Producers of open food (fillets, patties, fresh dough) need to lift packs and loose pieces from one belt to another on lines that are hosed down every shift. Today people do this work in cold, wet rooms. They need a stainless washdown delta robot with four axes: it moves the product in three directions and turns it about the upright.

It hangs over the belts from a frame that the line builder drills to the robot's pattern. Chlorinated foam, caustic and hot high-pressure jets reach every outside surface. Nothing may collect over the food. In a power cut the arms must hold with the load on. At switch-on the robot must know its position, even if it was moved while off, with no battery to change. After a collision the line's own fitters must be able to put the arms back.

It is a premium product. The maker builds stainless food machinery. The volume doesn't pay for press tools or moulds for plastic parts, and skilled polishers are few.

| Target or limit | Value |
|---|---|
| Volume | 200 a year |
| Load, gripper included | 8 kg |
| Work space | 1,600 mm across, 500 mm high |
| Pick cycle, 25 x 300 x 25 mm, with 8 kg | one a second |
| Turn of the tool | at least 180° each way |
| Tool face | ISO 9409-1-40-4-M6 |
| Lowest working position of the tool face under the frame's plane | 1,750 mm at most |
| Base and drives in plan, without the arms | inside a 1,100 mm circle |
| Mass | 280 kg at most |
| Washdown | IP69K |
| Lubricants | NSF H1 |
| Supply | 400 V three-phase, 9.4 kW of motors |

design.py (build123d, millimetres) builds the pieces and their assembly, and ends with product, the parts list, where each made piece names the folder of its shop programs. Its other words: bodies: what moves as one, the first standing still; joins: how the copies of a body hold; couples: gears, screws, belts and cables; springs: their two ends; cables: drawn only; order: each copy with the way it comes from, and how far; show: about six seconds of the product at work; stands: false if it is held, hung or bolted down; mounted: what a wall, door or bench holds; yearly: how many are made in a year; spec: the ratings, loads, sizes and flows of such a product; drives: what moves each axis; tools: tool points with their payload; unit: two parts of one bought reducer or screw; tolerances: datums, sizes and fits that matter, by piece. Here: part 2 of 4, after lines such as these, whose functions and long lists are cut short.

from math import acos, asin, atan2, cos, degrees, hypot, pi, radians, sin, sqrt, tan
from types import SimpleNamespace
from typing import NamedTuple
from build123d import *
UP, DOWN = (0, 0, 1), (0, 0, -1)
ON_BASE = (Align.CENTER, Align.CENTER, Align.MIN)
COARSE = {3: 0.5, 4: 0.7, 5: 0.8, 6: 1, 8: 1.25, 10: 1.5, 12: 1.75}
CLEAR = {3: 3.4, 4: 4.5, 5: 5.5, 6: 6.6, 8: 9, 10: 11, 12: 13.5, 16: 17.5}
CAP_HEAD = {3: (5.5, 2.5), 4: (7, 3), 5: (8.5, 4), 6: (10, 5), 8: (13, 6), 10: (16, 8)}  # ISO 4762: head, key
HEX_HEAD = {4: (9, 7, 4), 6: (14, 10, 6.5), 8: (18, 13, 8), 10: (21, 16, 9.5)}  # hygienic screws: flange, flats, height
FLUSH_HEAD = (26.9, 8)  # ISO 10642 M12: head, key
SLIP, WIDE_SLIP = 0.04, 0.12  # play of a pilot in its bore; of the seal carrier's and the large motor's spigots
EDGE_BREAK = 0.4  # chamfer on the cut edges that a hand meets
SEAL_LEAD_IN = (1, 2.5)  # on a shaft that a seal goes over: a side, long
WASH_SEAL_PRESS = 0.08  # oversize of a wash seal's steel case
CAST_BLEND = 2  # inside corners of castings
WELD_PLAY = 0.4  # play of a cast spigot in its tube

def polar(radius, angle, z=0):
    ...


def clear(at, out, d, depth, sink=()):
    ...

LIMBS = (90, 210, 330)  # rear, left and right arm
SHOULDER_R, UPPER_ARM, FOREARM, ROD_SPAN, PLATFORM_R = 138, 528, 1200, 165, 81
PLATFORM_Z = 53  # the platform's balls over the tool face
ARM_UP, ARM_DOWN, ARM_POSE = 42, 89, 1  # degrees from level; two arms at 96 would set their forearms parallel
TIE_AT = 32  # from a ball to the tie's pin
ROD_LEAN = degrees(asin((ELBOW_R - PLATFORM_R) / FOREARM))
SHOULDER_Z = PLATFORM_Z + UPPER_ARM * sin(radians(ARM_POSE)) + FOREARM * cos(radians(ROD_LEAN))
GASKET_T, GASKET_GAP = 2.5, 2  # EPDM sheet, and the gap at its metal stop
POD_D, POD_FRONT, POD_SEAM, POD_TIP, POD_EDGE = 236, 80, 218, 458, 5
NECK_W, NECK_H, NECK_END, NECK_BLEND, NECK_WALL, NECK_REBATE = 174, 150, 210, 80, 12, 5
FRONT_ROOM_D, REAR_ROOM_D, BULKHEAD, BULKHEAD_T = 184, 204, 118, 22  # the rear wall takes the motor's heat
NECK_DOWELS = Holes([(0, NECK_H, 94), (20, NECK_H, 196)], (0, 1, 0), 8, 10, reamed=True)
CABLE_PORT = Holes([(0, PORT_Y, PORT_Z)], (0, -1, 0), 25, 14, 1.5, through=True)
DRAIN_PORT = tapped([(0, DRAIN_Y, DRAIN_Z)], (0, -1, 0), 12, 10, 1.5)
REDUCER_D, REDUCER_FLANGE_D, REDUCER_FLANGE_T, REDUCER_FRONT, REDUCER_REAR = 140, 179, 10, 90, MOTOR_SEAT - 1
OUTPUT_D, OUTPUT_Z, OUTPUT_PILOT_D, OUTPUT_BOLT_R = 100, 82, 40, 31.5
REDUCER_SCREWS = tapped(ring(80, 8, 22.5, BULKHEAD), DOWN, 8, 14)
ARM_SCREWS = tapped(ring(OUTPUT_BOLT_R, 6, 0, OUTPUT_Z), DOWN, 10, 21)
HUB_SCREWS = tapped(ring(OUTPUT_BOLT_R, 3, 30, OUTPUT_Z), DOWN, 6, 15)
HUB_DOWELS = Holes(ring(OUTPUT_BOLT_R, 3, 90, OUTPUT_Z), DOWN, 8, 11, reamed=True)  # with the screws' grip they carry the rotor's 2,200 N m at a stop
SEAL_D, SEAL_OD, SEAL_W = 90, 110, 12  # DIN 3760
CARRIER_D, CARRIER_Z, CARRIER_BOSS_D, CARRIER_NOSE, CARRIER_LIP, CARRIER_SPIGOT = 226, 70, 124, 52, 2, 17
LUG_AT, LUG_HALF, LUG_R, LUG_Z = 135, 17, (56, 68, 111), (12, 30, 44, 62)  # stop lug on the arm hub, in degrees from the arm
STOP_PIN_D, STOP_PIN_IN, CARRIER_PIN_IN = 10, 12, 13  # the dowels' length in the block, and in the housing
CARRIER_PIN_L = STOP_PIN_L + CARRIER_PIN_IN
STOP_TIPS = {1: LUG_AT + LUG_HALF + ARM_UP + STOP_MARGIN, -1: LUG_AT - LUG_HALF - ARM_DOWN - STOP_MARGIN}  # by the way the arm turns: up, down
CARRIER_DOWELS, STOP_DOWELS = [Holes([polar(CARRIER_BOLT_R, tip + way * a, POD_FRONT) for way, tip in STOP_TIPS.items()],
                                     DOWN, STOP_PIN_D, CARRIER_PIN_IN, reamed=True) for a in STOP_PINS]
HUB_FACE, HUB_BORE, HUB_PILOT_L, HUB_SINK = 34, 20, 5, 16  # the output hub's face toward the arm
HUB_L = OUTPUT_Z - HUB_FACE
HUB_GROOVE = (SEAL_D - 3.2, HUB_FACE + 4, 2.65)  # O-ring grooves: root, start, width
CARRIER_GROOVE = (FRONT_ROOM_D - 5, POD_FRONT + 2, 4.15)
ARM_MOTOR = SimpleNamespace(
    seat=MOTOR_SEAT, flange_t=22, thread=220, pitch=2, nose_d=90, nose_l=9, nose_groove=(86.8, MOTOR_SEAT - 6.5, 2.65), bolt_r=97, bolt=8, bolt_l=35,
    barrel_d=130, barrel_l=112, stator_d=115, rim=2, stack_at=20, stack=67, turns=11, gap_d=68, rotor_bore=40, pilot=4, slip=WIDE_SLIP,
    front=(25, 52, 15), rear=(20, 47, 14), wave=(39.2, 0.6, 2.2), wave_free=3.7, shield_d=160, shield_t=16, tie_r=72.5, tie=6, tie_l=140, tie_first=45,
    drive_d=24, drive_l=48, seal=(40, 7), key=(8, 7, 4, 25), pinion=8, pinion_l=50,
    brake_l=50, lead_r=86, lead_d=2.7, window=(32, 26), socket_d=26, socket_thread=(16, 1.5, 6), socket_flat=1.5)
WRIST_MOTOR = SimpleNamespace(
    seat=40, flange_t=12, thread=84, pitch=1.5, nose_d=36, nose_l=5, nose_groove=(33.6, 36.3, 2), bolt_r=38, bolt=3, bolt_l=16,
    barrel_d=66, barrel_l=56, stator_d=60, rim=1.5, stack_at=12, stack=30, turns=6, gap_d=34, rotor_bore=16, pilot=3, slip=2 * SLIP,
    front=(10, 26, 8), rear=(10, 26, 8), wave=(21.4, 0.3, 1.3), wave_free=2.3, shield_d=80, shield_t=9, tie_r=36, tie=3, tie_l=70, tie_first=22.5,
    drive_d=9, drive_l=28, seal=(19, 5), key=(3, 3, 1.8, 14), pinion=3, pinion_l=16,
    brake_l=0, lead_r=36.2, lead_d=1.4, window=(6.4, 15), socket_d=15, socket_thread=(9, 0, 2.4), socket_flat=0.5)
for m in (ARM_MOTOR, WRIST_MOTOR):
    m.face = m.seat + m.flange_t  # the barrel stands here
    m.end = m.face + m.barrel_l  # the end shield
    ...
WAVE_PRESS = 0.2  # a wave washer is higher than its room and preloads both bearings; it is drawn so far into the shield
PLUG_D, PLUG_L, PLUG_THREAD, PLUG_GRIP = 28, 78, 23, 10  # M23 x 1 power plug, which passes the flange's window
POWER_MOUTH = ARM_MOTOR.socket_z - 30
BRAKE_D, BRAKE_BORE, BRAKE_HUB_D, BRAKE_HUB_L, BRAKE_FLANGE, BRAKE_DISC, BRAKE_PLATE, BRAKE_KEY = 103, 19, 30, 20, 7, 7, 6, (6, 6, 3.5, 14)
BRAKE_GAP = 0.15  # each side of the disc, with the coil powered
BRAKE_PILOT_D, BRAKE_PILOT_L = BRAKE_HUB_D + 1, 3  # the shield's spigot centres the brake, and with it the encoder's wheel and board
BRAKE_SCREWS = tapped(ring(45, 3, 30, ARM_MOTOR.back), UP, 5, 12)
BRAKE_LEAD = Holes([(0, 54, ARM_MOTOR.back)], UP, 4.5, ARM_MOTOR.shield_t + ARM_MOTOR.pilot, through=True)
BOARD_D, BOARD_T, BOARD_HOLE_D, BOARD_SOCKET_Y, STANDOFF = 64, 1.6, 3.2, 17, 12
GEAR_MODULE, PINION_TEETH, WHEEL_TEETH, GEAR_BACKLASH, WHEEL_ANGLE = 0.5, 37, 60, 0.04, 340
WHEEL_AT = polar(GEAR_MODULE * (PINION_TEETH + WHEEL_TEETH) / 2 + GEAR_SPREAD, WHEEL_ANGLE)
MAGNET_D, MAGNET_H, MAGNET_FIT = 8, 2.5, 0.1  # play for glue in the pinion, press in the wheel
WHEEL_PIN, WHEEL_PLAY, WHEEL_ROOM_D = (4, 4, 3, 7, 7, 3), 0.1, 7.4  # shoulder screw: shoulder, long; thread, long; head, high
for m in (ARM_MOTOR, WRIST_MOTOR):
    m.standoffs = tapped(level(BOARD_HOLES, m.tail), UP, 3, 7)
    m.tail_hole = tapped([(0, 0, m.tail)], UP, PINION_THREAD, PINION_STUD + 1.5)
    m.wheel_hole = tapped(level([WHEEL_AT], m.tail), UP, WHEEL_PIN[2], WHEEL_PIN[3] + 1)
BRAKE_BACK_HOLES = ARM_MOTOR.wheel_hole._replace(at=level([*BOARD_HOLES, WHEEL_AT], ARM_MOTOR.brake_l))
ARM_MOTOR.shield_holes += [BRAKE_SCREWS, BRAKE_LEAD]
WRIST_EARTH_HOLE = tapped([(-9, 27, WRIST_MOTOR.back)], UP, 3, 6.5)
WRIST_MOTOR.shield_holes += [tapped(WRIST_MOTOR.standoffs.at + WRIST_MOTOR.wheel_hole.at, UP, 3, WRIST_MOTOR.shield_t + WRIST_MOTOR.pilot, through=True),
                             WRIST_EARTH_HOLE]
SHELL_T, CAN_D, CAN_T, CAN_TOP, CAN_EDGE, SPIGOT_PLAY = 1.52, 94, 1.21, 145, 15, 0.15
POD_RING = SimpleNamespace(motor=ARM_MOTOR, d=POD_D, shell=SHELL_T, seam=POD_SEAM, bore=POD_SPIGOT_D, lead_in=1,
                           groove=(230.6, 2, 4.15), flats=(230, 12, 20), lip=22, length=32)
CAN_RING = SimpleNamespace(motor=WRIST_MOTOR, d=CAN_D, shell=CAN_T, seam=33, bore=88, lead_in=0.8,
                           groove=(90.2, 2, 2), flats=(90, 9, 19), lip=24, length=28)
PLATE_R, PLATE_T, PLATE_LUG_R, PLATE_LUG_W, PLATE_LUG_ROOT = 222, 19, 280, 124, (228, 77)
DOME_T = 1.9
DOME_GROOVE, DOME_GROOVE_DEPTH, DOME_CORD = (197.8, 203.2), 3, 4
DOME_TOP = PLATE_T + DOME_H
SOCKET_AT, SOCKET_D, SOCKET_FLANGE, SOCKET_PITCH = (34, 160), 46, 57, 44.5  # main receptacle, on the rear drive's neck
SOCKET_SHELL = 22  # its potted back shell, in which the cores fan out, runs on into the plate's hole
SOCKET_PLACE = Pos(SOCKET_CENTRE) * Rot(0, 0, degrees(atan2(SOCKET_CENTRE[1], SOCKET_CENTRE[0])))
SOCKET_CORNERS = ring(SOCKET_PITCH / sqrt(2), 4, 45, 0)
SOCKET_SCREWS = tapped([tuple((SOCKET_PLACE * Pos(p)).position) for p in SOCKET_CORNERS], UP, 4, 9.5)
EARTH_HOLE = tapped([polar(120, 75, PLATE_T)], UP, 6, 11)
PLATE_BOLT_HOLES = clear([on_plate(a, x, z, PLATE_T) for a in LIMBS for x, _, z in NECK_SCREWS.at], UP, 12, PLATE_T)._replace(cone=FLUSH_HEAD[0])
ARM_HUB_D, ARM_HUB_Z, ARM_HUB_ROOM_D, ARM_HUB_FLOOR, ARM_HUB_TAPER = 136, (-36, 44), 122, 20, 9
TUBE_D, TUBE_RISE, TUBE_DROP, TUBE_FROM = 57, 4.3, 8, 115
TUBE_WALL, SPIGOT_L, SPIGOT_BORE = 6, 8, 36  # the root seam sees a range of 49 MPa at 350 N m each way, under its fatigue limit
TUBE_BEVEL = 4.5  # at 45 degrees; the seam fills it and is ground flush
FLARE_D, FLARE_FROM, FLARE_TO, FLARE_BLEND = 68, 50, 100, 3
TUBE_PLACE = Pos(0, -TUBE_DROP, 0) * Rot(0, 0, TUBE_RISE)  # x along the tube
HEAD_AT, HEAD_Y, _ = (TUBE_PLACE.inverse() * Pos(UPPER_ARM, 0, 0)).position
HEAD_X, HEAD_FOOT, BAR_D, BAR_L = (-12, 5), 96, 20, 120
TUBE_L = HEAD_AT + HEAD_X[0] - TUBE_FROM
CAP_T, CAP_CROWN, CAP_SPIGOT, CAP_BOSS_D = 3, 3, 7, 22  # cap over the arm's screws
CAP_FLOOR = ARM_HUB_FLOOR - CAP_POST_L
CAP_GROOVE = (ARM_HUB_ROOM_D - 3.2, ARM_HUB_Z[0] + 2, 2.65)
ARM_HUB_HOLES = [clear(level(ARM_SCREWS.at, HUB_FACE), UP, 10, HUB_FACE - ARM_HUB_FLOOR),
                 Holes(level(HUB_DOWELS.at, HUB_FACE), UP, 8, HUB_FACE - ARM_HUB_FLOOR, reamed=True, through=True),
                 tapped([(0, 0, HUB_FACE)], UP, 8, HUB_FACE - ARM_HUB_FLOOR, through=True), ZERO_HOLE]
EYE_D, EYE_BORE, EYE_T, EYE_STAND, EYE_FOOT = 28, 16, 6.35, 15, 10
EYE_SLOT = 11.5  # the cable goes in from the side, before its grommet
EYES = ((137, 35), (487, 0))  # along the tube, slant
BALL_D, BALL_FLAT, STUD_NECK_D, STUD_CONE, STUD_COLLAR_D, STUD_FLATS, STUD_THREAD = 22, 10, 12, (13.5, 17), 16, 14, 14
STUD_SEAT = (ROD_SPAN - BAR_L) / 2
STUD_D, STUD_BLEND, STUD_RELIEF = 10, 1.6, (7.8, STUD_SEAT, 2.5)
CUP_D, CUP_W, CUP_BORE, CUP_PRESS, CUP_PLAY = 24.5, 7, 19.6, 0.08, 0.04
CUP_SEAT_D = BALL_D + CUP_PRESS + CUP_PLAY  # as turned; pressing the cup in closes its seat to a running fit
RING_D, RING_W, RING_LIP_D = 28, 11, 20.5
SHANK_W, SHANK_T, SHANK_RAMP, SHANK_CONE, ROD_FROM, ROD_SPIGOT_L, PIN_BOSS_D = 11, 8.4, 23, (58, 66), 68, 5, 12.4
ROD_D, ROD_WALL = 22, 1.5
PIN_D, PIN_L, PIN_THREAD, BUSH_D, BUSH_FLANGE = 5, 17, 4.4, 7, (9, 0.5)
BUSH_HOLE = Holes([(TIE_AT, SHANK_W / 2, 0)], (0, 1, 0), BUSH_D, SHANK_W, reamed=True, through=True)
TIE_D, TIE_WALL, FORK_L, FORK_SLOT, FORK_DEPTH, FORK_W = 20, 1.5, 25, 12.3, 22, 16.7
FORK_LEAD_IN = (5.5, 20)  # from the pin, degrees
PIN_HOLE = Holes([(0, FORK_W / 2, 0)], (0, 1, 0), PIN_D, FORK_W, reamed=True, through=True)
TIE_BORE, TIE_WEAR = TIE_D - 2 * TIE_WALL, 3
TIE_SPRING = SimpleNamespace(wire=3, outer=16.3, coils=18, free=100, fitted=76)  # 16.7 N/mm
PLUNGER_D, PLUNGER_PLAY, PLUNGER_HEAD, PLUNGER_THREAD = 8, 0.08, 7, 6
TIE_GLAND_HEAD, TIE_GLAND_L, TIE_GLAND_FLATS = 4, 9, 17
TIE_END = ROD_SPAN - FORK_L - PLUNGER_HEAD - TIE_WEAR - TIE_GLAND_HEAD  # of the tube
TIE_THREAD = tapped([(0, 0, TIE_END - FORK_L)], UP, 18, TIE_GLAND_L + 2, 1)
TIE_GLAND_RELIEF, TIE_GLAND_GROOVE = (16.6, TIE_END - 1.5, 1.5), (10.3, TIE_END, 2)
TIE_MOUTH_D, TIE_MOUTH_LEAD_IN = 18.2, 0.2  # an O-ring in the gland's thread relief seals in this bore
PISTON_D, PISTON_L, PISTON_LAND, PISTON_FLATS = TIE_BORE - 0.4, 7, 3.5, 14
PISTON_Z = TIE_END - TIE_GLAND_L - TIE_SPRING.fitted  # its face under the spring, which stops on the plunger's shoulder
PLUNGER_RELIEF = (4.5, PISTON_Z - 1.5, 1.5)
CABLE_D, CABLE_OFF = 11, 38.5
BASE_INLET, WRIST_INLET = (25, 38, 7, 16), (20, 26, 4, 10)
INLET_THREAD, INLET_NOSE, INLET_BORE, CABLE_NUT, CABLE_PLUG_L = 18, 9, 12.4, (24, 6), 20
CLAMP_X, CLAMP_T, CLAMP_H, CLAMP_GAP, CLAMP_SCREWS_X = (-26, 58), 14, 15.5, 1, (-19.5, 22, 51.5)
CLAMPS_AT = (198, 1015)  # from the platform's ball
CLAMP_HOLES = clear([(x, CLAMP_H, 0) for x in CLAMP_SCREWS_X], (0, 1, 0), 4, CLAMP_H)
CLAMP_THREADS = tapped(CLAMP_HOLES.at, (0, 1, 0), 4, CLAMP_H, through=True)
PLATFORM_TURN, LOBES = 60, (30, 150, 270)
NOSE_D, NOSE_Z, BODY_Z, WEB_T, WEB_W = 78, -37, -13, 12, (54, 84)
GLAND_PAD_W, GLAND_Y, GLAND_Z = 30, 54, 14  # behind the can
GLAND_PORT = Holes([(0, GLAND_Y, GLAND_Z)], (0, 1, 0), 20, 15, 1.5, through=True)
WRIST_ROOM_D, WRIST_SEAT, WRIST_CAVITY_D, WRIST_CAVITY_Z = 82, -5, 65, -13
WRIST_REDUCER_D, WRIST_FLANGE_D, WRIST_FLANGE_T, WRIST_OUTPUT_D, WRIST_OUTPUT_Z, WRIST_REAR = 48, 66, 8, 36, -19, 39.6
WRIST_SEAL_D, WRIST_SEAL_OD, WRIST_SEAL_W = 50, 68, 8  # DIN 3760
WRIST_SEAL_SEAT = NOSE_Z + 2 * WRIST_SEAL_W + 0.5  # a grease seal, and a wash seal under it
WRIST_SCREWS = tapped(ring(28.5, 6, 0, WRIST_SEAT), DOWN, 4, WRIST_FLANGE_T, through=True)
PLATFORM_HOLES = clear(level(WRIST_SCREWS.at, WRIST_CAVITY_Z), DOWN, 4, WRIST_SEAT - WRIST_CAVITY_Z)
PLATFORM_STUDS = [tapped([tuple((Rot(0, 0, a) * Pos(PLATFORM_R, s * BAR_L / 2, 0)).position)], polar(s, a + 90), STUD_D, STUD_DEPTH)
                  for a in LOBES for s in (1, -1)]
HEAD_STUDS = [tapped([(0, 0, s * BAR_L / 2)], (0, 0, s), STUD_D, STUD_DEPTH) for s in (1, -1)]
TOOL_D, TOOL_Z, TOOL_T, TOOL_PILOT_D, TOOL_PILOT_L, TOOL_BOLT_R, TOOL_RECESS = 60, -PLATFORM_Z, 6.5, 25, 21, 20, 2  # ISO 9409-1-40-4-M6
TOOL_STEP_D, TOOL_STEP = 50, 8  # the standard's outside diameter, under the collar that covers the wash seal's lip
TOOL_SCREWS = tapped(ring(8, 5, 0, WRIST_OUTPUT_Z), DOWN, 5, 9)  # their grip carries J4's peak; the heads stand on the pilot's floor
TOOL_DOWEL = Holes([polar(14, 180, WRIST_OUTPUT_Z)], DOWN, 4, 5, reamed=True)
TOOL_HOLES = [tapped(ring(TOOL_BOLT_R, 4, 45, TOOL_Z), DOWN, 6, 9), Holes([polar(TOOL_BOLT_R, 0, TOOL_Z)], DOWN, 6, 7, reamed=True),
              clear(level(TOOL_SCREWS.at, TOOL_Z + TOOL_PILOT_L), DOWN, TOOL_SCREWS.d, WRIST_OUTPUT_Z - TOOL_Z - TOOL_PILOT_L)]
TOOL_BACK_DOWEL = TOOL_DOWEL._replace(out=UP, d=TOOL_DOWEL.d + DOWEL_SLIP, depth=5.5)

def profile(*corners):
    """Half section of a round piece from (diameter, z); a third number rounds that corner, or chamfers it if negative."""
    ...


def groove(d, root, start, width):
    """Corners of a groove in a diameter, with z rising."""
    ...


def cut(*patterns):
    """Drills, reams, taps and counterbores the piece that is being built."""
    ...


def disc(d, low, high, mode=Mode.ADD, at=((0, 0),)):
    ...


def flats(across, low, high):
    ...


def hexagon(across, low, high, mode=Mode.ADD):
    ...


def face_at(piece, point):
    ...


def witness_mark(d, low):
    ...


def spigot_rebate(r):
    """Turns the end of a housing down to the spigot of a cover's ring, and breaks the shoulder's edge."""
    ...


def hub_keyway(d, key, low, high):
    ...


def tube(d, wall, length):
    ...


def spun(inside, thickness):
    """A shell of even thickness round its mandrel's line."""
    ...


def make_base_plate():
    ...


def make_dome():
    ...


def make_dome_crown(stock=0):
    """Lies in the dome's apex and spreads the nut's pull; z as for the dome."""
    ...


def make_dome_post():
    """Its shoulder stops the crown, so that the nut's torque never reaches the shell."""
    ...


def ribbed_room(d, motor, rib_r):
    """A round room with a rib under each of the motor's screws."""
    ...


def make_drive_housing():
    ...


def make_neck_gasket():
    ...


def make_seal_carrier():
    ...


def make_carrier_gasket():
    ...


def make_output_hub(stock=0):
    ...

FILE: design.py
# ---- Covers
def cup_line(d, thickness, edge, depth):
    """Inside of a cup, from the middle of its closed end."""
    r, bend = d / 2 - thickness, edge - thickness
    with BuildLine() as line:
        if r > bend:
            Line((0, 0), (r - bend, 0))
        RadiusArc((r - bend, 0), (r, bend), -bend)
        Line((r, bend), (r, depth - thickness))
    return line.wire()


def pod_cover_line():
    return cup_line(POD_D, SHELL_T, POD_D / 2, POD_TIP - POD_SEAM - POD_RING.lip)


def wrist_can_line():
    return cup_line(CAN_D, CAN_T, CAN_EDGE, CAN_TOP - CAN_RING.seam - CAN_RING.lip)


def make_pod_cover():
    return spun(pod_cover_line(), SHELL_T)


def make_wrist_can():
    return spun(wrist_can_line(), CAN_T)


def cover_ring(r):
    """Its end face is the metal stop; the O-ring's drag keeps it from working loose."""
    seat, thread, mouth = r.d - 2 * r.shell - 0.2, r.motor.thread, r.motor.seat - r.seam + 1
    with BuildPart() as part:
        revolve(profile((r.bore, 0, -0.5), (r.d, 0, -0.4), (r.d, r.lip), (seat, r.lip), (seat, r.length, -0.6), (thread, r.length, -0.5),
                        (thread, mouth), (r.bore, mouth), *groove(r.bore, *r.groove)[::-1]), Axis.Z)
        flats(*r.flats)
    return part.part


def make_pod_cover_ring():
    return cover_ring(POD_RING)


def make_wrist_can_ring():
    return cover_ring(CAN_RING)


# ---- Upper arm
def arm_hub_body():
    """The hub's outer shape."""
    (front, rear), spigot = ARM_HUB_Z, TUBE_D / 2 - TUBE_WALL - WELD_PLAY / 2
    with BuildSketch() as flare:
        with BuildLine():
            Polyline((FLARE_FROM, FLARE_D / 2), (FLARE_FROM, 0), (TUBE_FROM + SPIGOT_L, 0), (TUBE_FROM + SPIGOT_L, spigot - 1),
                     (TUBE_FROM + SPIGOT_L - 1, spigot), (TUBE_FROM, spigot), (TUBE_FROM, TUBE_D / 2), (FLARE_TO, TUBE_D / 2))
            TangentArc((FLARE_TO, TUBE_D / 2), (FLARE_FROM, FLARE_D / 2), tangent=(-1, 0))
        make_face()
    with BuildPart() as part:
        revolve(profile((0, front), (ARM_HUB_D, front), (ARM_HUB_D, rear - ARM_HUB_TAPER, 6), (ARM_HUB_D - 2 * ARM_HUB_TAPER, rear, 4), (0, rear)), Axis.Z)
        revolve(TUBE_PLACE * flare.sketch, Axis.X.located(TUBE_PLACE))
        fillet(part.edges(Select.NEW), FLARE_BLEND)
        (root, step, tip), (low, slope, back, top) = [2 * r for r in LUG_R], LUG_Z
        revolve(Rot(0, 0, LUG_AT - LUG_HALF) * profile((root, low), (step, low), (tip, slope, 3), (tip, top, 3), (step, top, 3), (step, back, 3), (root, back)),
                Axis.Z, 2 * LUG_HALF)
        fillet([e for e in part.edges(Select.NEW) if e.center().Z < back - 0.1], CAST_BLEND / 2)
    return part.part


def arm_hub_bore(beyond=0):
    with BuildPart() as bore:
        with Locations(TUBE_PLACE * Rot(0, 90, 0)):
            disc(SPIGOT_BORE, 0, TUBE_FROM + SPIGOT_L + beyond)
        disc(ARM_HUB_ROOM_D - 20, *ARM_HUB_Z, Mode.SUBTRACT)
        disc(ARM_HUB_ROOM_D - 4, ARM_HUB_FLOOR, ARM_HUB_Z[1], Mode.SUBTRACT)
    return bore.part


def make_arm_hub():
    front, rear = ARM_HUB_Z
    with BuildPart() as part:
        add(arm_hub_body())
        add(arm_hub_bore(), mode=Mode.SUBTRACT)
        revolve(profile((0, front), (ARM_HUB_ROOM_D + 1.6, front), (ARM_HUB_ROOM_D, front + 0.8), (ARM_HUB_ROOM_D, ARM_HUB_FLOOR), (0, ARM_HUB_FLOOR)),
                Axis.Z, mode=Mode.SUBTRACT)
        revolve(profile((0, HUB_FACE), (SEAL_D + SLIP, HUB_FACE), (SEAL_D + SLIP, rear - 0.8), (SEAL_D + SLIP + 1.6, rear), (0, rear)),
                Axis.Z, mode=Mode.SUBTRACT)
        cut(*ARM_HUB_HOLES)
    return part.part


def make_hub_cap():
    front, spigot = ARM_HUB_Z[0], ARM_HUB_ROOM_D - 0.1
    top, end = front - CAP_T - CAP_CROWN, front + CAP_SPIGOT
    with BuildPart() as part:
        revolve(profile((CLEAR[8], top), (CAP_BOSS_D, top), (ARM_HUB_D, front - CAP_T, 2), (ARM_HUB_D, front),
                        (spigot, front), *groove(spigot, *CAP_GROOVE), (spigot, end, -0.8),
                        (spigot - 9, end, -0.5), (spigot - 9, CAP_FLOOR), (CLEAR[8], CAP_FLOOR)), Axis.Z)
    return part.part


def make_arm_tube():
    bore = TUBE_D - 2 * TUBE_WALL
    with BuildPart() as part:
        revolve(profile((bore, 0), (TUBE_D, 0, -TUBE_BEVEL), (TUBE_D, TUBE_L, -TUBE_BEVEL), (bore, TUBE_L)), Axis.Z)
    return part.part


def elbow_head_body():
    """x along the arm's tube, z along the crossbar."""
    spigot, back = TUBE_D - 2 * TUBE_WALL - WELD_PLAY, HEAD_X[0]
    reach = hypot(HEAD_FOOT / 2, HEAD_Y)
    turn = atan2(HEAD_Y, HEAD_FOOT / 2) + acos(TUBE_D / 2 / reach)
    touch = (TUBE_D / 2 * cos(turn), TUBE_D / 2 * sin(turn) - HEAD_Y)
    with BuildPart() as part:
        with BuildSketch(Plane.ZY.offset(-HEAD_X[1])):
            with BuildLine():
                Polyline((-touch[0], touch[1]), (-HEAD_FOOT / 2, 0), (HEAD_FOOT / 2, 0), touch)
                ThreePointArc(touch, (0, TUBE_D / 2 - HEAD_Y), (-touch[0], touch[1]))
            make_face()
        extrude(amount=HEAD_X[1] - back)
        fillet([e for e in part.faces().sort_by(Axis.X)[-1].edges() if e.center().Y > 1], 2)
        Cylinder(BAR_D / 2, BAR_L)
        fillet(part.edges(Select.NEW), CAST_BLEND)
        on_tube = Pos(back, -HEAD_Y, 0) * Rot(0, -90, 0)
        revolve(on_tube * profile((0, 0), (spigot, 0), (spigot, SPIGOT_L, -1), (0, SPIGOT_L)), Axis.Z.located(on_tube))
        revolve(on_tube * profile((0, back + 1), (SPIGOT_BORE - 2, back + 1, 3), (SPIGOT_BORE, SPIGOT_L), (0, SPIGOT_L)),
                Axis.Z.located(on_tube), mode=Mode.SUBTRACT)
    return part.part


def make_elbow_head():
    with BuildPart() as part:
        add(elbow_head_body())
        cut(*HEAD_STUDS)
    return part.part


def make_cable_eye():
    with BuildPart() as part:
        with BuildSketch() as side:
            Circle(EYE_D / 2)
            Rectangle(EYE_FOOT, EYE_STAND, align=(Align.CENTER, Align.MAX))
            Circle(EYE_BORE / 2, mode=Mode.SUBTRACT)
            Rectangle(EYE_SLOT, EYE_D, align=(Align.CENTER, Align.MIN), mode=Mode.SUBTRACT)
        extrude(amount=EYE_T)
    return part.part


# ---- Forearms
def make_ball_stud(stock=0):
    r, neck, tip = BALL_D / 2 + stock, STUD_NECK_D / 2, STUD_SEAT + STUD_THREAD
    relief = [(d / 2, z) for d, z in groove(STUD_D, *STUD_RELIEF)[1:]]
    pole, root = (sqrt(r**2 - BALL_FLAT**2), -BALL_FLAT), (neck, sqrt(r**2 - neck**2))
    with BuildPart() as part:
        with BuildSketch(Plane.XZ) as half:
            with BuildLine():
                Polyline(root, (neck, STUD_CONE[0]), (STUD_COLLAR_D / 2, STUD_CONE[1]), (STUD_COLLAR_D / 2, STUD_SEAT), *relief,
                         (STUD_D / 2, tip - 1), (STUD_D / 2 - 1, tip), (0, tip), (0, -BALL_FLAT), pole)
                ThreePointArc(pole, (r, 0), root)
            make_face()
            fillet([half.vertices().sort_by_distance((*p, 0))[0] for p in (root, (neck, STUD_CONE[0]))], STUD_BLEND)
        revolve(axis=Axis.Z)
        flats(STUD_FLATS, STUD_CONE[0], STUD_SEAT)
    return part.part


def make_ball_cup():
    with BuildPart() as part:
        revolve(profile((CUP_BORE, 0), (CUP_D + CUP_PRESS, 0), (CUP_D + CUP_PRESS, -CUP_W, -0.3), (CUP_BORE, -CUP_W)), Axis.Z)
        Sphere(CUP_SEAT_D / 2, mode=Mode.SUBTRACT)
    return part.part


def rod_end_body():
    """The rod end without its seat and pin hole. The shank ramps back to the ring, out of the way of the stud."""
    spigot, along, half = ROD_D - 2 * ROD_WALL - WELD_PLAY, Rot(0, 90, 0), SHANK_T / 2
    with BuildPart() as shank:
        with BuildSketch(Plane.XZ):
            Polygon((0, 0), (0, 2 - RING_W), (RING_D / 2 - 1, 2 - RING_W), (SHANK_RAMP, -half), (SHANK_CONE[1], -half),
                    (SHANK_CONE[1], half), (SHANK_RAMP, half), (RING_D / 2, 0), align=None)
        extrude(amount=SHANK_W / 2, both=True)
        fillet([e for e in shank.edges() if abs(e.center().Y) > 1 and RING_D / 2 < e.center().X < SHANK_CONE[1] - 1 and e.center().Z < 0], 1.5)
    with BuildPart() as part:
        revolve(profile((0, -RING_W), (RING_D, -RING_W, 1.5), (RING_D, 0), (0, 0)), Axis.Z)
        add(shank.part)
        with Locations((TIE_AT, 0, 0)):
            Cylinder(PIN_BOSS_D / 2, SHANK_W, rotation=(90, 0, 0))
        revolve(along * profile((0, SHANK_CONE[0] - 3), (half + 1, SHANK_CONE[0] - 3), (ROD_D, SHANK_CONE[1], 3), (ROD_D, ROD_FROM),
                                (spigot, ROD_FROM), (spigot, ROD_FROM + ROD_SPIGOT_L, -0.8), (0, ROD_FROM + ROD_SPIGOT_L)), Axis.X)
    return part.part


def make_rod_end():
    """The cup stops on the lip; the open back lets the wash through."""
    with BuildPart() as part:
        add(rod_end_body())
        revolve(profile((0, 0), (CUP_D + 0.6, 0), (CUP_D, -0.3), (CUP_D, -CUP_W), (RING_LIP_D, -CUP_W), (RING_LIP_D, -RING_W), (0, -RING_W)),
                Axis.Z, mode=Mode.SUBTRACT)
        cut(BUSH_HOLE._replace(cone=BUSH_D + 0.5))
    return part.part


def make_forearm_tube():
    return tube(ROD_D, ROD_WALL, FOREARM - 2 * ROD_FROM)


def tie_fork_body():
    """z along the tie, y along its pin."""
    spigot = TIE_BORE - WELD_PLAY
    with BuildPart() as part:
        revolve(profile((0, 0), (TIE_D, 0), (TIE_D, FORK_L), (spigot, FORK_L), (spigot, FORK_L + ROD_SPIGOT_L, -0.8), (0, FORK_L + ROD_SPIGOT_L)), Axis.Z)
        Sphere(TIE_D / 2)
        with BuildSketch(Plane.YZ):
            RectangleRounded(FORK_SLOT, 2 * FORK_DEPTH, 1.5)
            with Locations((0, -FORK_LEAD_IN[0])):
                Trapezoid(FORK_SLOT + TIE_D * tan(radians(FORK_LEAD_IN[1])), TIE_D / 2, 90 - FORK_LEAD_IN[1], align=(Align.CENTER, Align.MAX))
        extrude(amount=TIE_D, both=True, mode=Mode.SUBTRACT)
        flats(FORK_W, -TIE_D, FORK_W / 2)
    return part.part


def make_tie_fork():
    with BuildPart() as part:
        add(tie_fork_body())
        cut(PIN_HOLE)
    return part.part


def tie_mouth():
    """Corners of the bore for the gland's O-ring, from the tube's end inward."""
    end = TIE_END - FORK_L
    return (TIE_MOUTH_D + 2 * TIE_MOUTH_LEAD_IN, end), (TIE_MOUTH_D, end - TIE_MOUTH_LEAD_IN), (TIE_MOUTH_D, end - TIE_GLAND_RELIEF[2])


def make_tie_tube():
    mouth = tie_mouth()
    with BuildPart() as part:
        add(tube(TIE_D, TIE_WALL, TIE_END - FORK_L))
        cut(TIE_THREAD)
        revolve(profile((0, mouth[0][1]), *mouth, (0, mouth[-1][1])), Axis.Z, mode=Mode.SUBTRACT)
    return part.part


def make_tie_plunger():
    """Its head goes over the other fork's spigot, as the tube does."""
    d, end, tip = PLUNGER_D - PLUNGER_PLAY, ROD_SPAN - FORK_L, PISTON_Z - PISTON_L
    floor, head = end - ROD_SPIGOT_L - 0.2, end - PLUNGER_HEAD
    with BuildPart() as part:
        revolve(profile((0, tip), (PLUNGER_THREAD, tip, -0.6), *groove(PLUNGER_THREAD, *PLUNGER_RELIEF)[:3], (d, PISTON_Z, -0.4), (d, head),
                        (TIE_D, head, -0.5), (TIE_D, end), (TIE_BORE, end), (TIE_BORE, floor), (0, floor)), Axis.Z)
    return part.part


def make_tie_gland():
    """Seats the spring, guides the plunger and holds the O-rings for plunger and tube."""
    inner, top = TIE_END - TIE_GLAND_L, TIE_END + TIE_GLAND_HEAD
    with BuildPart() as part:
        revolve(profile((PLUNGER_D, inner), (TIE_THREAD.d, inner, -0.7), *groove(TIE_THREAD.d, *TIE_GLAND_RELIEF)[:3], (TIE_D, TIE_END),
                        (TIE_D, top, -0.4), (PLUNGER_D, top), *groove(PLUNGER_D, *TIE_GLAND_GROOVE)[::-1]), Axis.Z)
        flats(TIE_GLAND_FLATS, TIE_END + 1, top)
    return part.part


def make_tie_piston():
    """The plunger's second guide; its flats take a spanner."""
    back = PISTON_Z - PISTON_L
    with BuildPart() as part:
        revolve(profile((PLUNGER_THREAD, back), (PISTON_D, back, -0.5), (PISTON_D, PISTON_Z, -0.5), (PLUNGER_THREAD, PISTON_Z)), Axis.Z)
        flats(PISTON_FLATS, back, PISTON_Z - PISTON_LAND)
    return part.part


def make_tie_spring():
    return tube(TIE_SPRING.outer, TIE_SPRING.wire, TIE_SPRING.fitted)


def clamp_outline():
    with BuildSketch() as side:
        with Locations((sum(CLAMP_X) / 2, (CLAMP_H + CLAMP_GAP / 2) / 2)):
            RectangleRounded(CLAMP_X[1] - CLAMP_X[0], CLAMP_H - CLAMP_GAP / 2, 2)
        Circle(ROD_D / 2, mode=Mode.SUBTRACT)
        with Locations((CABLE_OFF, 0)):
            Circle(CABLE_D / 2, mode=Mode.SUBTRACT)
    return side.sketch


def clamp_half(holes):
    with BuildPart() as part:
        extrude(clamp_outline(), CLAMP_T / 2, both=True)
        cut(holes)
    return part.part


def make_clamp_cap():
    return clamp_half(CLAMP_HOLES)


def make_clamp_body():
    return clamp_half(CLAMP_THREADS)


# ---- Platform
def platform_room(above=0):
    with BuildPart() as room:
        extrude(Plane.XY.offset(WRIST_SEAT + 1) * ribbed_room(WRIST_ROOM_D, WRIST_MOTOR, 4), WRIST_MOTOR.seat - WRIST_SEAT - 1 + above)
        fillet(room.faces().sort_by(Axis.Z)[0].edges(), 1)
    return room.part


def platform_body():
    """The platform's outer shape."""
    top = WRIST_MOTOR.seat
    with BuildPart() as part:
        revolve(profile((0, NOSE_Z), (NOSE_D, NOSE_Z, 1.5), (NOSE_D, BODY_Z, 2), (CAN_D, BODY_Z, 4), (CAN_D, top), (0, top)), Axis.Z)
        with BuildSketch():
            with PolarLocations(0, len(LOBES), LOBES[0]):
                Polygon((CAN_D / 3, -WEB_W[0] / 2), (PLATFORM_R, -WEB_W[1] / 2), (PLATFORM_R, WEB_W[1] / 2), (CAN_D / 3, WEB_W[0] / 2), align=None)
        extrude(amount=WEB_T / 2, both=True)
        fillet(part.edges(Select.NEW), CAST_BLEND)
        with PolarLocations(PLATFORM_R, len(LOBES), LOBES[0]):
            Cylinder(BAR_D / 2, BAR_L, rotation=(90, 0, 0))
        fillet(part.edges(Select.NEW), CAST_BLEND)
        with BuildSketch(Plane.XZ.offset(-GLAND_Y)):
            with Locations((0, (GLAND_Z + GLAND_PAD_W / 2 - WEB_T / 2) / 2)):
                RectangleRounded(GLAND_PAD_W, GLAND_Z + GLAND_PAD_W / 2 + WEB_T / 2, 5)
        extrude(amount=GLAND_Y / 2)
        fillet(part.edges(Select.NEW), CAST_BLEND)
    return part.part


def make_platform():
    seal = WRIST_SEAL_SEAT
    with BuildPart() as part:
        add(platform_body())
        chamfer([e for holes in (GLAND_PORT, *PLATFORM_STUDS) for e in face_at(part, holes.at[0]).edges()], EDGE_BREAK)
        add(platform_room(), mode=Mode.SUBTRACT)
        revolve(profile((0, NOSE_Z), (WRIST_SEAL_OD + 1, NOSE_Z), (WRIST_SEAL_OD, NOSE_Z + 0.5), (WRIST_SEAL_OD, seal),
                        (WRIST_CAVITY_D, seal), (WRIST_CAVITY_D, WRIST_CAVITY_Z), (WRIST_REDUCER_D, WRIST_CAVITY_Z),
                        (WRIST_REDUCER_D, WRIST_SEAT - 0.4), (WRIST_REDUCER_D + 0.8, WRIST_SEAT),
                        (WRIST_FLANGE_D + 1, WRIST_SEAT), (WRIST_FLANGE_D + 1, 0), (0, 0)), Axis.Z, mode=Mode.SUBTRACT)
        spigot_rebate(CAN_RING)
        witness_mark(NOSE_D, NOSE_Z)
        cut(PLATFORM_HOLES, WRIST_MOTOR.bolts, GLAND_PORT, *PLATFORM_STUDS)
    return part.part

def make_tool_flange(stock=0):
    track, top, floor = WRIST_SEAL_D + 2 * stock, WRIST_OUTPUT_Z + TOOL_RECESS, TOOL_Z + TOOL_PILOT_L
    collar = TOOL_Z + TOOL_STEP
    with BuildPart() as part:
        revolve(profile((0, floor), (TOOL_PILOT_D, floor), (TOOL_PILOT_D, TOOL_Z, -0.5), (TOOL_STEP_D, TOOL_Z, -0.5), (TOOL_STEP_D, collar),
                        (TOOL_D, collar, -1), (TOOL_D, collar + TOOL_T, -0.5),
                        (track, collar + TOOL_T), (track, top - SEAL_LEAD_IN[1]), (track - 2 * SEAL_LEAD_IN[0], top),
                        (WRIST_OUTPUT_D, top, -0.4), (WRIST_OUTPUT_D, WRIST_OUTPUT_Z), (0, WRIST_OUTPUT_Z)), Axis.Z)
        witness_mark(TOOL_D, collar)
        cut(*TOOL_HOLES, TOOL_BACK_DOWEL)
    return part.part


# ---- Bought parts
def make_cap_screw(d, length):
    head, key = CAP_HEAD[d]
    with BuildPart() as part:
        revolve(profile((0, -length), (d, -length, -0.1 * d), (d, 0), (head, 0), (head, d, -0.1 * d), (0, d)), Axis.Z)
        hexagon(key, 0.45 * d, d, Mode.SUBTRACT)
    return part.part


def make_flush_screw(d, length):
    head, key = FLUSH_HEAD
    with BuildPart() as part:
        revolve(profile((0, -length), (d, -length, -0.1 * d), (d, (d - head) / 2), (head, 0), (0, 0)), Axis.Z)
        hexagon(key, -0.4 * d, 0, Mode.SUBTRACT)
    return part.part


def make_hygienic_screw(d, length, sizes=None):
    """Hexagon head on a coned flange, with a captive seal under it."""
    flange, across, height = sizes or HEX_HEAD[d]
    with BuildPart() as part:
        hexagon(across, 0.1 * height, height)
        revolve(profile((0, 0), (flange, 0), (flange, 0.8 * height), (0.9 * across, height), (0, height)), Axis.Z, mode=Mode.INTERSECT)
        revolve(profile((0, -length), (d, -length, -min(0.1 * d, 1)), (d, 0), (flange, 0),
                        (flange, 0.15 * height), (0.9 * across, 0.4 * height), (0, 0.4 * height)), Axis.Z)
    return part.part


def make_dome_nut(d, across):
    with BuildPart() as part:
        hexagon(across, 0, 0.8 * d)
        revolve(profile((0, 0), (0.95 * across, 0), (0.95 * across, 2 * d, 0.46 * across), (0, 2 * d)), Axis.Z)
        disc(d, 0, 1.2 * d, Mode.SUBTRACT)
    return part.part


def make_dowel(d, length):
    with BuildPart() as part:
        revolve(profile((0, 0), (d, 0, -0.1 * d), (d, length, -0.1 * d), (0, length)), Axis.Z)
    return part.part


def make_key(key):
    width, height, _, length = key
    with BuildPart() as part:
        with BuildSketch():
            SlotOverall(length, width)
        extrude(amount=height)
        chamfer(part.edges().filter_by(Plane.XY), 0.3 if width > 5 else 0.2)
    return part.part


def make_o_ring(bore, cord):
    with BuildPart() as part:
        Torus((bore + cord) / 2, cord / 2)
    return part.part


def make_bearing_ring(sizes, outer):
    bore, outside, width = sizes
    split = bore + 0.32 * (outside - bore) + 0.1 * outer
    race = groove(split, split + 1.2, 0.35 * width - 0.05 * outer, 0.3 * width + 0.1 * outer)
    with BuildPart() as part:
        if outer:
            revolve(profile((outside, width, -0.3), (outside, 0, -0.3), (split, 0), *race, (split, width)), Axis.Z)
        else:
            revolve(profile((bore, width, -0.3), (bore, 0, -0.3), (split, 0), *race, (split, width)), Axis.Z)
    return part.part


def make_wave_washer(bore, outside, thick, high):
    wave = (high - thick) / 2
    rims = [Edge.make_spline([polar(d / 2, a, wave + wave * cos(radians(3 * a))) for a in range(0, 360, 10)], periodic=True)
            for d in (bore, outside)]
    with BuildPart() as part:
        extrude(Face.make_surface_from_curves(*rims), amount=thick, dir=UP)
    return part.part


def make_lip_seal(d, outside, w):
    """The air side lies on z = 0; sprung lip and dust lip are drawn as they sit on the shaft."""
    case = [(0.93, 0), (1, 0.1), (1, 0.9), (0.93, 1), (0.8, 1), (0.8, 0.28)]
    lips = [(0.3, 0.28), (0.25, 0.42), (0.38, 0.6), (0.36, 0.88), (0.23, 0.95), (0, 0.72), (0.2, 0.28), (0, 0.1), (0, 0.04), (0.22, 0)]
    with BuildPart() as part:
        revolve(profile(*[(d + a * (outside - d), b * w) for a, b in case], *[(d + 2 * a * w, b * w) for a, b in lips]), Axis.Z)
    return part.part


def bearing_washer(m):
    return make_wave_washer(m.wave[0], m.rear[1] - 0.4, m.wave[1], m.wave[2] + WAVE_PRESS)


def make_wash_seal(d, outside, w):
    """Springless, with a smooth face on z = 0; its lip is turned out to the wash, whose pressure closes it."""
    case = outside + WASH_SEAL_PRESS
    with BuildPart() as part:
        revolve(profile((d + 7, 0), (case, 0, -0.5), (case, w, -0.5), (d + 6, w), (d + 6, 4), (d + 2, 3.4), (d, 2),
                        (d, 0.3), (d + 1.6, 0.3), (d + 2.4, 1.8), (d + 5, 2)), Axis.Z)
    return part.part


def make_stator(m):
    with BuildPart() as part:
        disc(m.stator_d - 0.05, 0, m.stack)
        disc(m.gap_d, 0, m.stack, Mode.SUBTRACT)
    return part.part


def make_winding(m):
    """The end turns at one end of the stack."""
    with BuildPart() as part:
        revolve(profile((m.gap_d + 3, 0), (m.stator_d - 4 * m.rim - 2, 0),
                        (m.stator_d - 4 * m.rim - 2, m.turns, m.turns / 2), (m.gap_d + 3, m.turns, m.turns / 2)), Axis.Z)
    return part.part


def make_rotor(m):
    return tube(m.gap_d - 1.4, (m.gap_d - 1.4 - m.rotor_bore) / 2, m.stack)


def make_brake_body():
    coil, length = BRAKE_FLANGE + BRAKE_DISC + 2 * BRAKE_GAP + BRAKE_PLATE, ARM_MOTOR.brake_l
    with BuildPart() as part:
        revolve(profile((0, coil), (BRAKE_D, coil), (BRAKE_D, length, -1), (0, length)), Axis.Z)
        disc(BRAKE_D, 0, BRAKE_FLANGE)
        disc(9, 0, coil, at=BRAKE_SCREWS.at)
        with Locations((0, BRAKE_LEAD.at[0][1], coil + 8)):
            Box(12, 8, 14, align=ON_BASE)
        disc(BRAKE_PILOT_D, 0, length, Mode.SUBTRACT)
        chamfer(face_at(part, (0, 0, 0)).inner_wires().edges(), 0.5)
        disc(5.3, 0, length, Mode.SUBTRACT, BRAKE_SCREWS.at)
        cut(BRAKE_BACK_HOLES)
    return part.part


def make_brake_plate():
    with BuildPart() as part:
        disc(BRAKE_D - 1, 0, BRAKE_PLATE)
        disc(BRAKE_HUB_D + 1, 0, BRAKE_PLATE, Mode.SUBTRACT)
        disc(9.4, 0, BRAKE_PLATE, Mode.SUBTRACT, BRAKE_SCREWS.at)
    return part.part


def make_brake_disc():
    with BuildPart() as part:
        disc(79, 0, BRAKE_DISC)
        disc(BRAKE_HUB_D, 0, BRAKE_HUB_L)
        disc(BRAKE_BORE, 0, BRAKE_HUB_L, Mode.SUBTRACT)
        hub_keyway(BRAKE_BORE, BRAKE_KEY, 0, BRAKE_HUB_L)
    return part.part


def reducer_input(m, sun):
    """The sun wheel's shaft, which reaches to z = sun, with its keyed sleeve; a screw draws it onto the motor's shaft."""
    top = m.seat - m.nose_l - 1
    with BuildPart() as part:
        disc(1.8 * m.drive_d, m.tip - 6, top)
        disc(m.drive_d, sun, m.tip)
        disc(m.drive_d, m.tip, top, Mode.SUBTRACT)
        cut(clear([(0, 0, sun)], DOWN, m.pinion, m.tip - sun, (CAP_HEAD[m.pinion][0] + 0.5, m.pinion_seat - sun)))
        hub_keyway(m.drive_d, m.key, m.tip, top)
    return part.part


def reducer_room(m, output, sun, rear):
    """Corners of the bore in a reducer's case, from the motor's end to the output's."""
    sleeve, shaft, floor = 1.8 * m.drive_d + 0.1, m.drive_d + 0.1, m.seat - m.nose_l - 1
    return (m.nose_d, rear, -0.6), (m.nose_d, floor), (sleeve, floor), (sleeve, m.tip - 6.1), (shaft, m.tip - 6.1), (shaft, sun), (output + 0.1, sun)


def make_reducer_case():
    front, flange, pilot = REDUCER_FRONT, BULKHEAD - REDUCER_FLANGE_T, REDUCER_D - SLIP
    with BuildPart() as part:
        revolve(profile((OUTPUT_D + 0.1, front), (pilot, front, -1), (pilot, flange), (REDUCER_FLANGE_D, flange, -0.5),
                        (REDUCER_FLANGE_D, BULKHEAD, -0.5), (pilot, BULKHEAD), (pilot, BULKHEAD + 12), (REDUCER_D - 6, BULKHEAD + 18),
                        (REDUCER_D - 6, REDUCER_REAR, -2), *reducer_room(ARM_MOTOR, OUTPUT_D, BULKHEAD + 0.1, REDUCER_REAR)), Axis.Z)
        disc(CLEAR[8], flange, BULKHEAD, Mode.SUBTRACT, REDUCER_SCREWS.at)
    return part.part


def make_reducer_output():
    with BuildPart() as part:
        revolve(profile((0, OUTPUT_Z + 6), (OUTPUT_PILOT_D, OUTPUT_Z + 6), (OUTPUT_PILOT_D, OUTPUT_Z, -0.5),
                        (OUTPUT_D, OUTPUT_Z, -0.5), (OUTPUT_D, BULKHEAD), (0, BULKHEAD)), Axis.Z)
        cut(ARM_SCREWS, HUB_SCREWS, HUB_DOWELS)
    return part.part


def make_wrist_reducer_case():
    pilot, top = WRIST_REDUCER_D - SLIP, WRIST_SEAT + WRIST_FLANGE_T
    with BuildPart() as part:
        revolve(profile((WRIST_OUTPUT_D + 0.1, WRIST_CAVITY_Z), (pilot, WRIST_CAVITY_Z, -0.6), (pilot, WRIST_SEAT),
                        (WRIST_FLANGE_D, WRIST_SEAT, -0.4), (WRIST_FLANGE_D, top, -0.4), (pilot, top), (pilot, WRIST_REAR, -1),
                        *reducer_room(WRIST_MOTOR, WRIST_OUTPUT_D, WRIST_SEAT + 0.1, WRIST_REAR)), Axis.Z)
        cut(WRIST_SCREWS)
    return part.part


def make_wrist_reducer_output():
    with BuildPart() as part:
        revolve(profile((0, WRIST_OUTPUT_Z), (WRIST_OUTPUT_D - 0.02, WRIST_OUTPUT_Z, -0.4), (WRIST_OUTPUT_D - 0.02, WRIST_SEAT), (0, WRIST_SEAT)), Axis.Z)
        cut(TOOL_SCREWS, TOOL_DOWEL)
    return part.part


def make_encoder_magnet():
    with BuildPart() as part:
        revolve(profile((0, 0), (MAGNET_D, 0, -0.2), (MAGNET_D, MAGNET_H, -0.2), (0, MAGNET_H)), Axis.Z)
    return part.part


def make_wheel_screw():
    """Shoulder screw; its shoulder stands on z = 0."""
    d, length, screw, screw_l, head, high = WHEEL_PIN
    with BuildPart() as part:
        revolve(profile((0, -screw_l), (screw, -screw_l, -0.3), *groove(screw, 2.2, -1.5, 1.5)[:3], (d - 0.06, 0), (d - 0.06, length),
                        (head, length), (head, length + high, -0.3), (0, length + high)), Axis.Z)
        hexagon(2, length + high / 2, length + high, Mode.SUBTRACT)
    return part.part


def make_standoff(d, across, length):
    pitch, stud = COARSE[d], 2 * d
    with BuildPart() as part:
        disc(1.18 * across, 0, length)
        chamfer(part.edges().filter_by(GeomType.CIRCLE), 0.08 * across)
        with BuildSketch():
            RegularPolygon(across / 2, 6, major_radius=False, rotation=30)
        extrude(amount=length, mode=Mode.INTERSECT)
        disc(d, length - stud, length, Mode.SUBTRACT)
        disc(d - 1.3 * pitch, -1.5 * pitch, 0)
        disc(d, -stud, -1.5 * pitch)
        chamfer(part.edges().group_by(Axis.Z)[0], 0.6 * pitch)
    return part.part


def make_power_socket(m):
    """Angled receptacle on the barrel, in the motor's frame; its keyed mouth looks toward the flange."""
    d, (stem, _, length), foot = m.socket_d, m.socket_thread, m.socket.at[0][1]
    with BuildPart() as part:
        with Locations(Plane(m.socket.at[0], z_dir=(0, 1, 0))):
            disc(stem, -length, 0)
            disc(d, 0, m.lead_r - foot + d / 2)
        disc(PLUG_THREAD, POWER_MOUTH, m.socket_z, at=[(0, m.lead_r)])
        disc(PLUG_THREAD - 4, POWER_MOUTH, POWER_MOUTH + PLUG_GRIP + 1, Mode.SUBTRACT, [(0, m.lead_r)])
        with Locations((0, m.lead_r + PLUG_THREAD / 2 - 2.5, POWER_MOUTH)):
            Box(3, 2.6, PLUG_GRIP + 1, align=ON_BASE, mode=Mode.SUBTRACT)
    return part.part


def make_power_plug():
    """z = 0 at the socket's mouth; its coupling nut screws on."""
    tail, insert = PLUG_GRIP - PLUG_L, PLUG_THREAD - 4.4
    with BuildPart() as part:
        revolve(profile((0, tail), (PLUG_D - 3, tail, -3), (PLUG_D - 3, -PLUG_GRIP), (PLUG_D, -PLUG_GRIP, -1), (PLUG_D, PLUG_GRIP, -0.5),
                        (PLUG_THREAD, PLUG_GRIP), (PLUG_THREAD, 0), (insert, 0), (insert, PLUG_GRIP, -0.5), (0, PLUG_GRIP)), Axis.Z)
        with Locations((0, insert / 2, 0)):
            Box(2.6, 1.6, PLUG_GRIP - 1, align=ON_BASE)
    return part.part


def make_header(width, peg=None):
    """Shrouded and angled; it stands on z = 0 and its keyed mouth looks along y. Its leads leave through the hollow peg."""
    with BuildPart() as part:
        Box(width, 11, 6, align=ON_BASE)
        if peg:
            disc(peg[0] - 0.2, -peg[2], 0)
            disc(peg[0] - 2, -peg[2], 0.5, Mode.SUBTRACT)
        with Locations((0, 2.5, 1)):
            Box(width - 2, 6, 4, align=ON_BASE, mode=Mode.SUBTRACT)
        with Locations((-4, 2.5, 5)):
            Box(2, 6, 1, align=ON_BASE, mode=Mode.SUBTRACT)
        with Locations((2, 2, 5)):
            Box(4, 2, 1, align=ON_BASE, mode=Mode.SUBTRACT)
    return part.part


def make_header_plug(width):
    """In its header's frame, with a key and a barb."""
    with BuildPart() as part:
        with Locations((0, 4, 1.05)):
            Box(width - 2.1, 9, 3.9, align=ON_BASE)
        with Locations((-4, 4, 4.95)):
            Box(1.8, 9, 0.9, align=ON_BASE)
        with BuildSketch(Plane.YZ.offset(0.5)):
            Polygon((1.2, 4.9), (2.95, 4.9), (2.95, 5.4), align=None)
        extrude(amount=3)
    return part.part


def make_main_socket():
    """Flanged receptacle with a keyed shell and its gasket; it comes potted on the tested harness."""
    floor, mouth = SOCKET_SHELL + 8, SOCKET_SHELL + 22
    with BuildPart() as part:
        with BuildSketch():
            RectangleRounded(SOCKET_FLANGE, SOCKET_FLANGE, 5)
        extrude(amount=4)
        revolve(profile((0, -6), (SOCKET_D - 1, -6, -1), (SOCKET_D - 1, 0), (50, 0), (50, mouth, -1), (43, mouth), (43, floor), (0, floor)), Axis.Z)
        with Locations((21, 0, floor)):
            Box(3, 3, 12, align=ON_BASE)
        disc(CLEAR[4], 0, 4, Mode.SUBTRACT, SOCKET_CORNERS)
    return part.part


def make_inlet(d, flange, height, inside):
    """Screw-in receptacle of the wrist cable; the keyed insert clicks into it from behind."""
    mouth = height + INLET_NOSE
    with BuildPart() as part:
        revolve(profile((0, -inside), (d, -inside, -1), (d, 0), (flange, 0), (flange, height, 1), (INLET_THREAD, height),
                        (INLET_THREAD, mouth, -0.6), (INLET_BORE, mouth, -0.4), (INLET_BORE, height), (0, height)), Axis.Z)
        flats(flange - 2, 0.3 * height, height)
        with Locations((0, INLET_BORE / 2, height)):
            Box(2.4, 2.4, INLET_NOSE, align=ON_BASE, mode=Mode.SUBTRACT)
    return part.part


def make_cable_plug():
    """Moulded on the wrist cable; z = 0 at the receptacle's mouth."""
    (nut, back), grip, insert = CABLE_NUT, INLET_NOSE - 1, INLET_BORE - 0.4
    with BuildPart() as part:
        revolve(profile((0, -grip), (insert, -grip, -0.5), (insert, 0), (INLET_THREAD, 0), (INLET_THREAD, -grip), (nut, -grip, -0.5), (nut, back, 2),
                        (CABLE_D + 6, back), (CABLE_D + 2, CABLE_PLUG_L), (0, CABLE_PLUG_L)), Axis.Z)
        flats(nut - 2, -grip, back)
        with Locations((0, insert / 2, 1 - grip)):
            Box(2, 2, grip - 1, align=ON_BASE)
    return part.part


def make_grommet():
    with BuildPart() as part:
        revolve(profile((CABLE_D + 1, -2, 0.8), (EYE_BORE + 2, -2, 1), *groove(EYE_BORE + 2, EYE_BORE, 0, EYE_T),
                        (EYE_BORE + 2, EYE_T + 2, 1), (CABLE_D + 1, EYE_T + 2, 0.8)), Axis.Z)
    return part.part


def make_tie_bush():
    """Its flange stops on the shank; both ends then stand equally proud."""
    (flange, proud), end = BUSH_FLANGE, SHANK_W / 2
    with BuildPart() as part:
        revolve(profile((PIN_D, -end - proud), (BUSH_D, -end - proud, -0.3), (BUSH_D, end), (flange, end), (flange, end + proud), (PIN_D, end + proud)), Axis.Z)
    return part.part


def make_tie_pin():
    """Shoulder screw with a hexagon head; its nut stops on the shoulder and leaves the fork's cheeks free."""
    with BuildPart() as part:
        hexagon(8, 0, 3.5)
        disc(PIN_D - 0.03, -PIN_L, 0)
        disc(4, -PIN_L - PIN_THREAD, 0)
    return part.part


def make_earth_lug(d):
    """Its barrel looks along x."""
    t = d / 6
    with BuildPart() as part:
        disc(2 * d, 0, t)
        with Locations((10 * t, 0, 0)):
            Box(16 * t, 5 * t, t, align=ON_BASE)
        with Locations((15 * t, 0, 2.5 * t)):
            Cylinder(2.4 * t, 8 * t, rotation=(0, 90, 0))
        disc(6.4 * t, 0, t, Mode.SUBTRACT)
    return part.part


# ---- Where everything stands
PLATE = Pos(0, 0, SHOULDER_Z + NECK_H)
DRIVES = [Rot(0, 0, a) * Pos(SHOULDER_R, 0, SHOULDER_Z) * Rot(90, 0, 0) for a in LIMBS]
ARMS = [drive * Rot(0, 0, -ARM_POSE) for drive in DRIVES]
WRIST = Pos(0, 0, PLATFORM_Z) * Rot(0, 0, PLATFORM_TURN)
MOTORS = [(drive, ARM_MOTOR) for drive in DRIVES] + [(WRIST, WRIST_MOTOR)]
PAIRS = [Rot(0, 0, a) * Pos(PLATFORM_R, 0, PLATFORM_Z) * Rot(0, ROD_LEAN, 0) for a in LIMBS]  # z up the rods, y across them
RODS = [pair * Pos(0, side * ROD_SPAN / 2, 0) for pair in PAIRS for side in (1, -1)]
BALLS = [pair * Plane((0, side * ROD_SPAN / 2, z), x_dir=way, z_dir=(0, -side, 0)).location
         for pair in PAIRS for side in (1, -1) for z, way in ((0, UP), (FOREARM, DOWN))]
PINS = [rod * Pos(0, 0, z) * Rot(0, 90, 0) for rod in RODS for z in (TIE_AT, FOREARM - TIE_AT)]
TIES = [BALLS[4 * k + end] * Pos(TIE_AT, 0, 0) for k in range(3) for end in (0, 1)]
CLAMPS = [RODS[0] * Pos(0, 0, z) * Rot(0, 0, 90) for z in CLAMPS_AT]
EYE_PLACES = [TUBE_PLACE * Pos(s, 0, -TUBE_D / 2 - EYE_STAND) * Rot(0, 0, slant) * Plane((0, 0, 0), x_dir=(0, -1, 0), z_dir=(1, 0, 0)).location
              for s, slant in EYES]
FLIP = Rot(180, 0, 0)
SEAL_Z = CARRIER_NOSE + CARRIER_LIP  # the wash seal; the grease seal stands behind it
STOPS = {way: Rot(0, 0, tip) for way, tip in STOP_TIPS.items()}
SQUEEZE = (GASKET_T - GASKET_GAP) / 2
WASHER_T = 1.5
WRIST_DRIVE = 1  # the left drive lets the wrist cable out
EARTH = PLATE * Pos(EARTH_HOLE.at[0]) * Rot(0, 0, -20)
WRIST_EARTH = WRIST * Pos(WRIST_EARTH_HOLE.at[0]) * Rot(0, 0, 30)
WRIST_HEADER = WRIST * Plane(WRIST_MOTOR.socket.at[0], x_dir=(1, 0, 0), z_dir=(0, 1, 0)).location
PORTS = [DRIVES[WRIST_DRIVE] * CABLE_PORT.places()[0], WRIST * GLAND_PORT.places()[0]]
CABLE_PLUGS = [port * Pos(0, 0, inlet[2] + INLET_NOSE) for port, inlet in zip(PORTS, (BASE_INLET, WRIST_INLET))]


def at(place, *point):
    return list((place * Pos(*point)).position)


def toward(place, *way):
    return list((Vector(at(place, *way)) - place.position).normalized())


def on_board(place, m):
    return place * Pos(0, 0, m.tail + STANDOFF + BOARD_T)


def gears(place, m):
    """Frames of the encoder's pinion and wheel."""
    # The pinion's odd teeth turn a gap to the wheel, whose even teeth turn a tooth to the pinion
    return [place * Pos(x, y, m.tail) * Rot(0, 0, turn) for (x, y, _), turn in (((0, 0, 0), WHEEL_ANGLE + 180), (WHEEL_AT, WHEEL_ANGLE))]


def in_keyway(d, key, z):
    return Plane((0, d / 2 - key[2], z), x_dir=UP, z_dir=(0, 1, 0)).location


def in_groove(sizes):
    return Pos(0, 0, sizes[1] + sizes[2] / 2)


if __name__ == "__main__":
    A, W = ARM_MOTOR, WRIST_MOTOR

    def each(piece, places):
        return [place * piece for place in places]

    def within(frames, *places):
        return [frame * place for frame in frames for place in places]

    def up(z):
        return Pos(0, 0, z)

    assembly = Compound(children=[
        PLATE * make_base_plate(),  # Base plate-1
        PLATE * up(PLATE_T - DOME_GROOVE_DEPTH / 2) * make_o_ring(sum(DOME_GROOVE) - DOME_CORD, DOME_CORD),  # Dome O-ring-1
        PLATE * make_dome_post(),  # Dome post-1
        PLATE * up(DOME_TOP - DOME_T) * FLIP * make_dome(),  # Dome-1
        PLATE * up(DOME_TOP - DOME_T) * FLIP * make_dome_crown(),  # Dome crown-1
        PLATE * up(DOME_TOP) * tube(14, 2.7, WASHER_T),  # Dome washer-1
        PLATE * up(DOME_TOP + WASHER_T) * make_dome_nut(8, 13),  # Dome nut-1
        PLATE * SOCKET_PLACE * make_main_socket(),  # Main receptacle-1
        *each(make_hygienic_screw(4, 12), within([PLATE], *SOCKET_SCREWS.places(4))),  # Receptacle screw
        EARTH * make_earth_lug(6),  # Earth lug-1
        EARTH * up(1) * make_cap_screw(6, 10),  # Earth screw-1
        *each(make_flush_screw(12, 35), within([PLATE], *PLATE_BOLT_HOLES.places())),  # Neck screw
        *each(make_dowel(8, 20), within(DRIVES, *NECK_DOWELS.places(-NECK_DOWELS.depth))),  # Neck dowel
        *each(make_neck_gasket(), within(DRIVES, Pos(0, NECK_H + SQUEEZE, (POD_FRONT + NECK_END) / 2) * Rot(90, 0, 0))),  # Neck gasket
        *each(make_drive_housing(), DRIVES),  # Drive housing
        *each(make_hygienic_screw(12, 8, (20, 13, 7)), within(DRIVES, *DRAIN_PORT.places())),  # Drain plug
        *each(make_hygienic_screw(25, 8, (34, 19, 5.5)), within([d for d in DRIVES if d is not DRIVES[WRIST_DRIVE]], *CABLE_PORT.places())),  # Port plug
        PORTS[0] * make_inlet(*BASE_INLET),  # Base receptacle-1
        *each(make_cable_plug(), CABLE_PLUGS),  # Wrist cable plug
        *each(make_reducer_case(), DRIVES),  # Reducer case
        *each(make_reducer_output(), ARMS),  # Reducer output
        *each(reducer_input(A, BULKHEAD + 0.2), DRIVES),  # Reducer input
        *each(make_cap_screw(A.pinion, A.pinion_l), within(DRIVES, up(A.pinion_seat) * FLIP)),  # Pinion screw
        *each(make_cap_screw(8, 20), within(DRIVES, *REDUCER_SCREWS.places(REDUCER_FLANGE_T))),  # Reducer screw
        *each(make_output_hub(), ARMS),  # Output hub
        *each(make_dowel(8, 70), within(ARMS, *HUB_DOWELS.places(-HUB_DOWELS.depth))),  # Hub dowel
        *each(make_cap_screw(6, 45), within(ARMS, *HUB_SCREWS.places(HUB_L - HUB_SINK))),  # Hub screw
        *each(make_o_ring(87, 2), within(ARMS, in_groove(HUB_GROOVE))),  # Hub O-ring
        *each(make_dowel(STOP_PIN_D, CARRIER_PIN_L), within(DRIVES, *CARRIER_DOWELS.places(-CARRIER_PIN_IN))),  # Carrier dowel
        *each(make_seal_carrier(), DRIVES),  # Seal carrier
        *each(make_carrier_gasket(), within(DRIVES, up(POD_FRONT - GASKET_GAP - SQUEEZE))),  # Carrier gasket
        *each(make_wash_seal(SEAL_D, SEAL_OD, SEAL_W), within(DRIVES, up(SEAL_Z))),  # Shoulder wash seal
        *each(make_lip_seal(SEAL_D, SEAL_OD, SEAL_W), within(DRIVES, up(SEAL_Z + SEAL_W))),  # Shoulder seal
        *each(make_o_ring(179, 3), within(DRIVES, in_groove(CARRIER_GROOVE))),  # Carrier O-ring
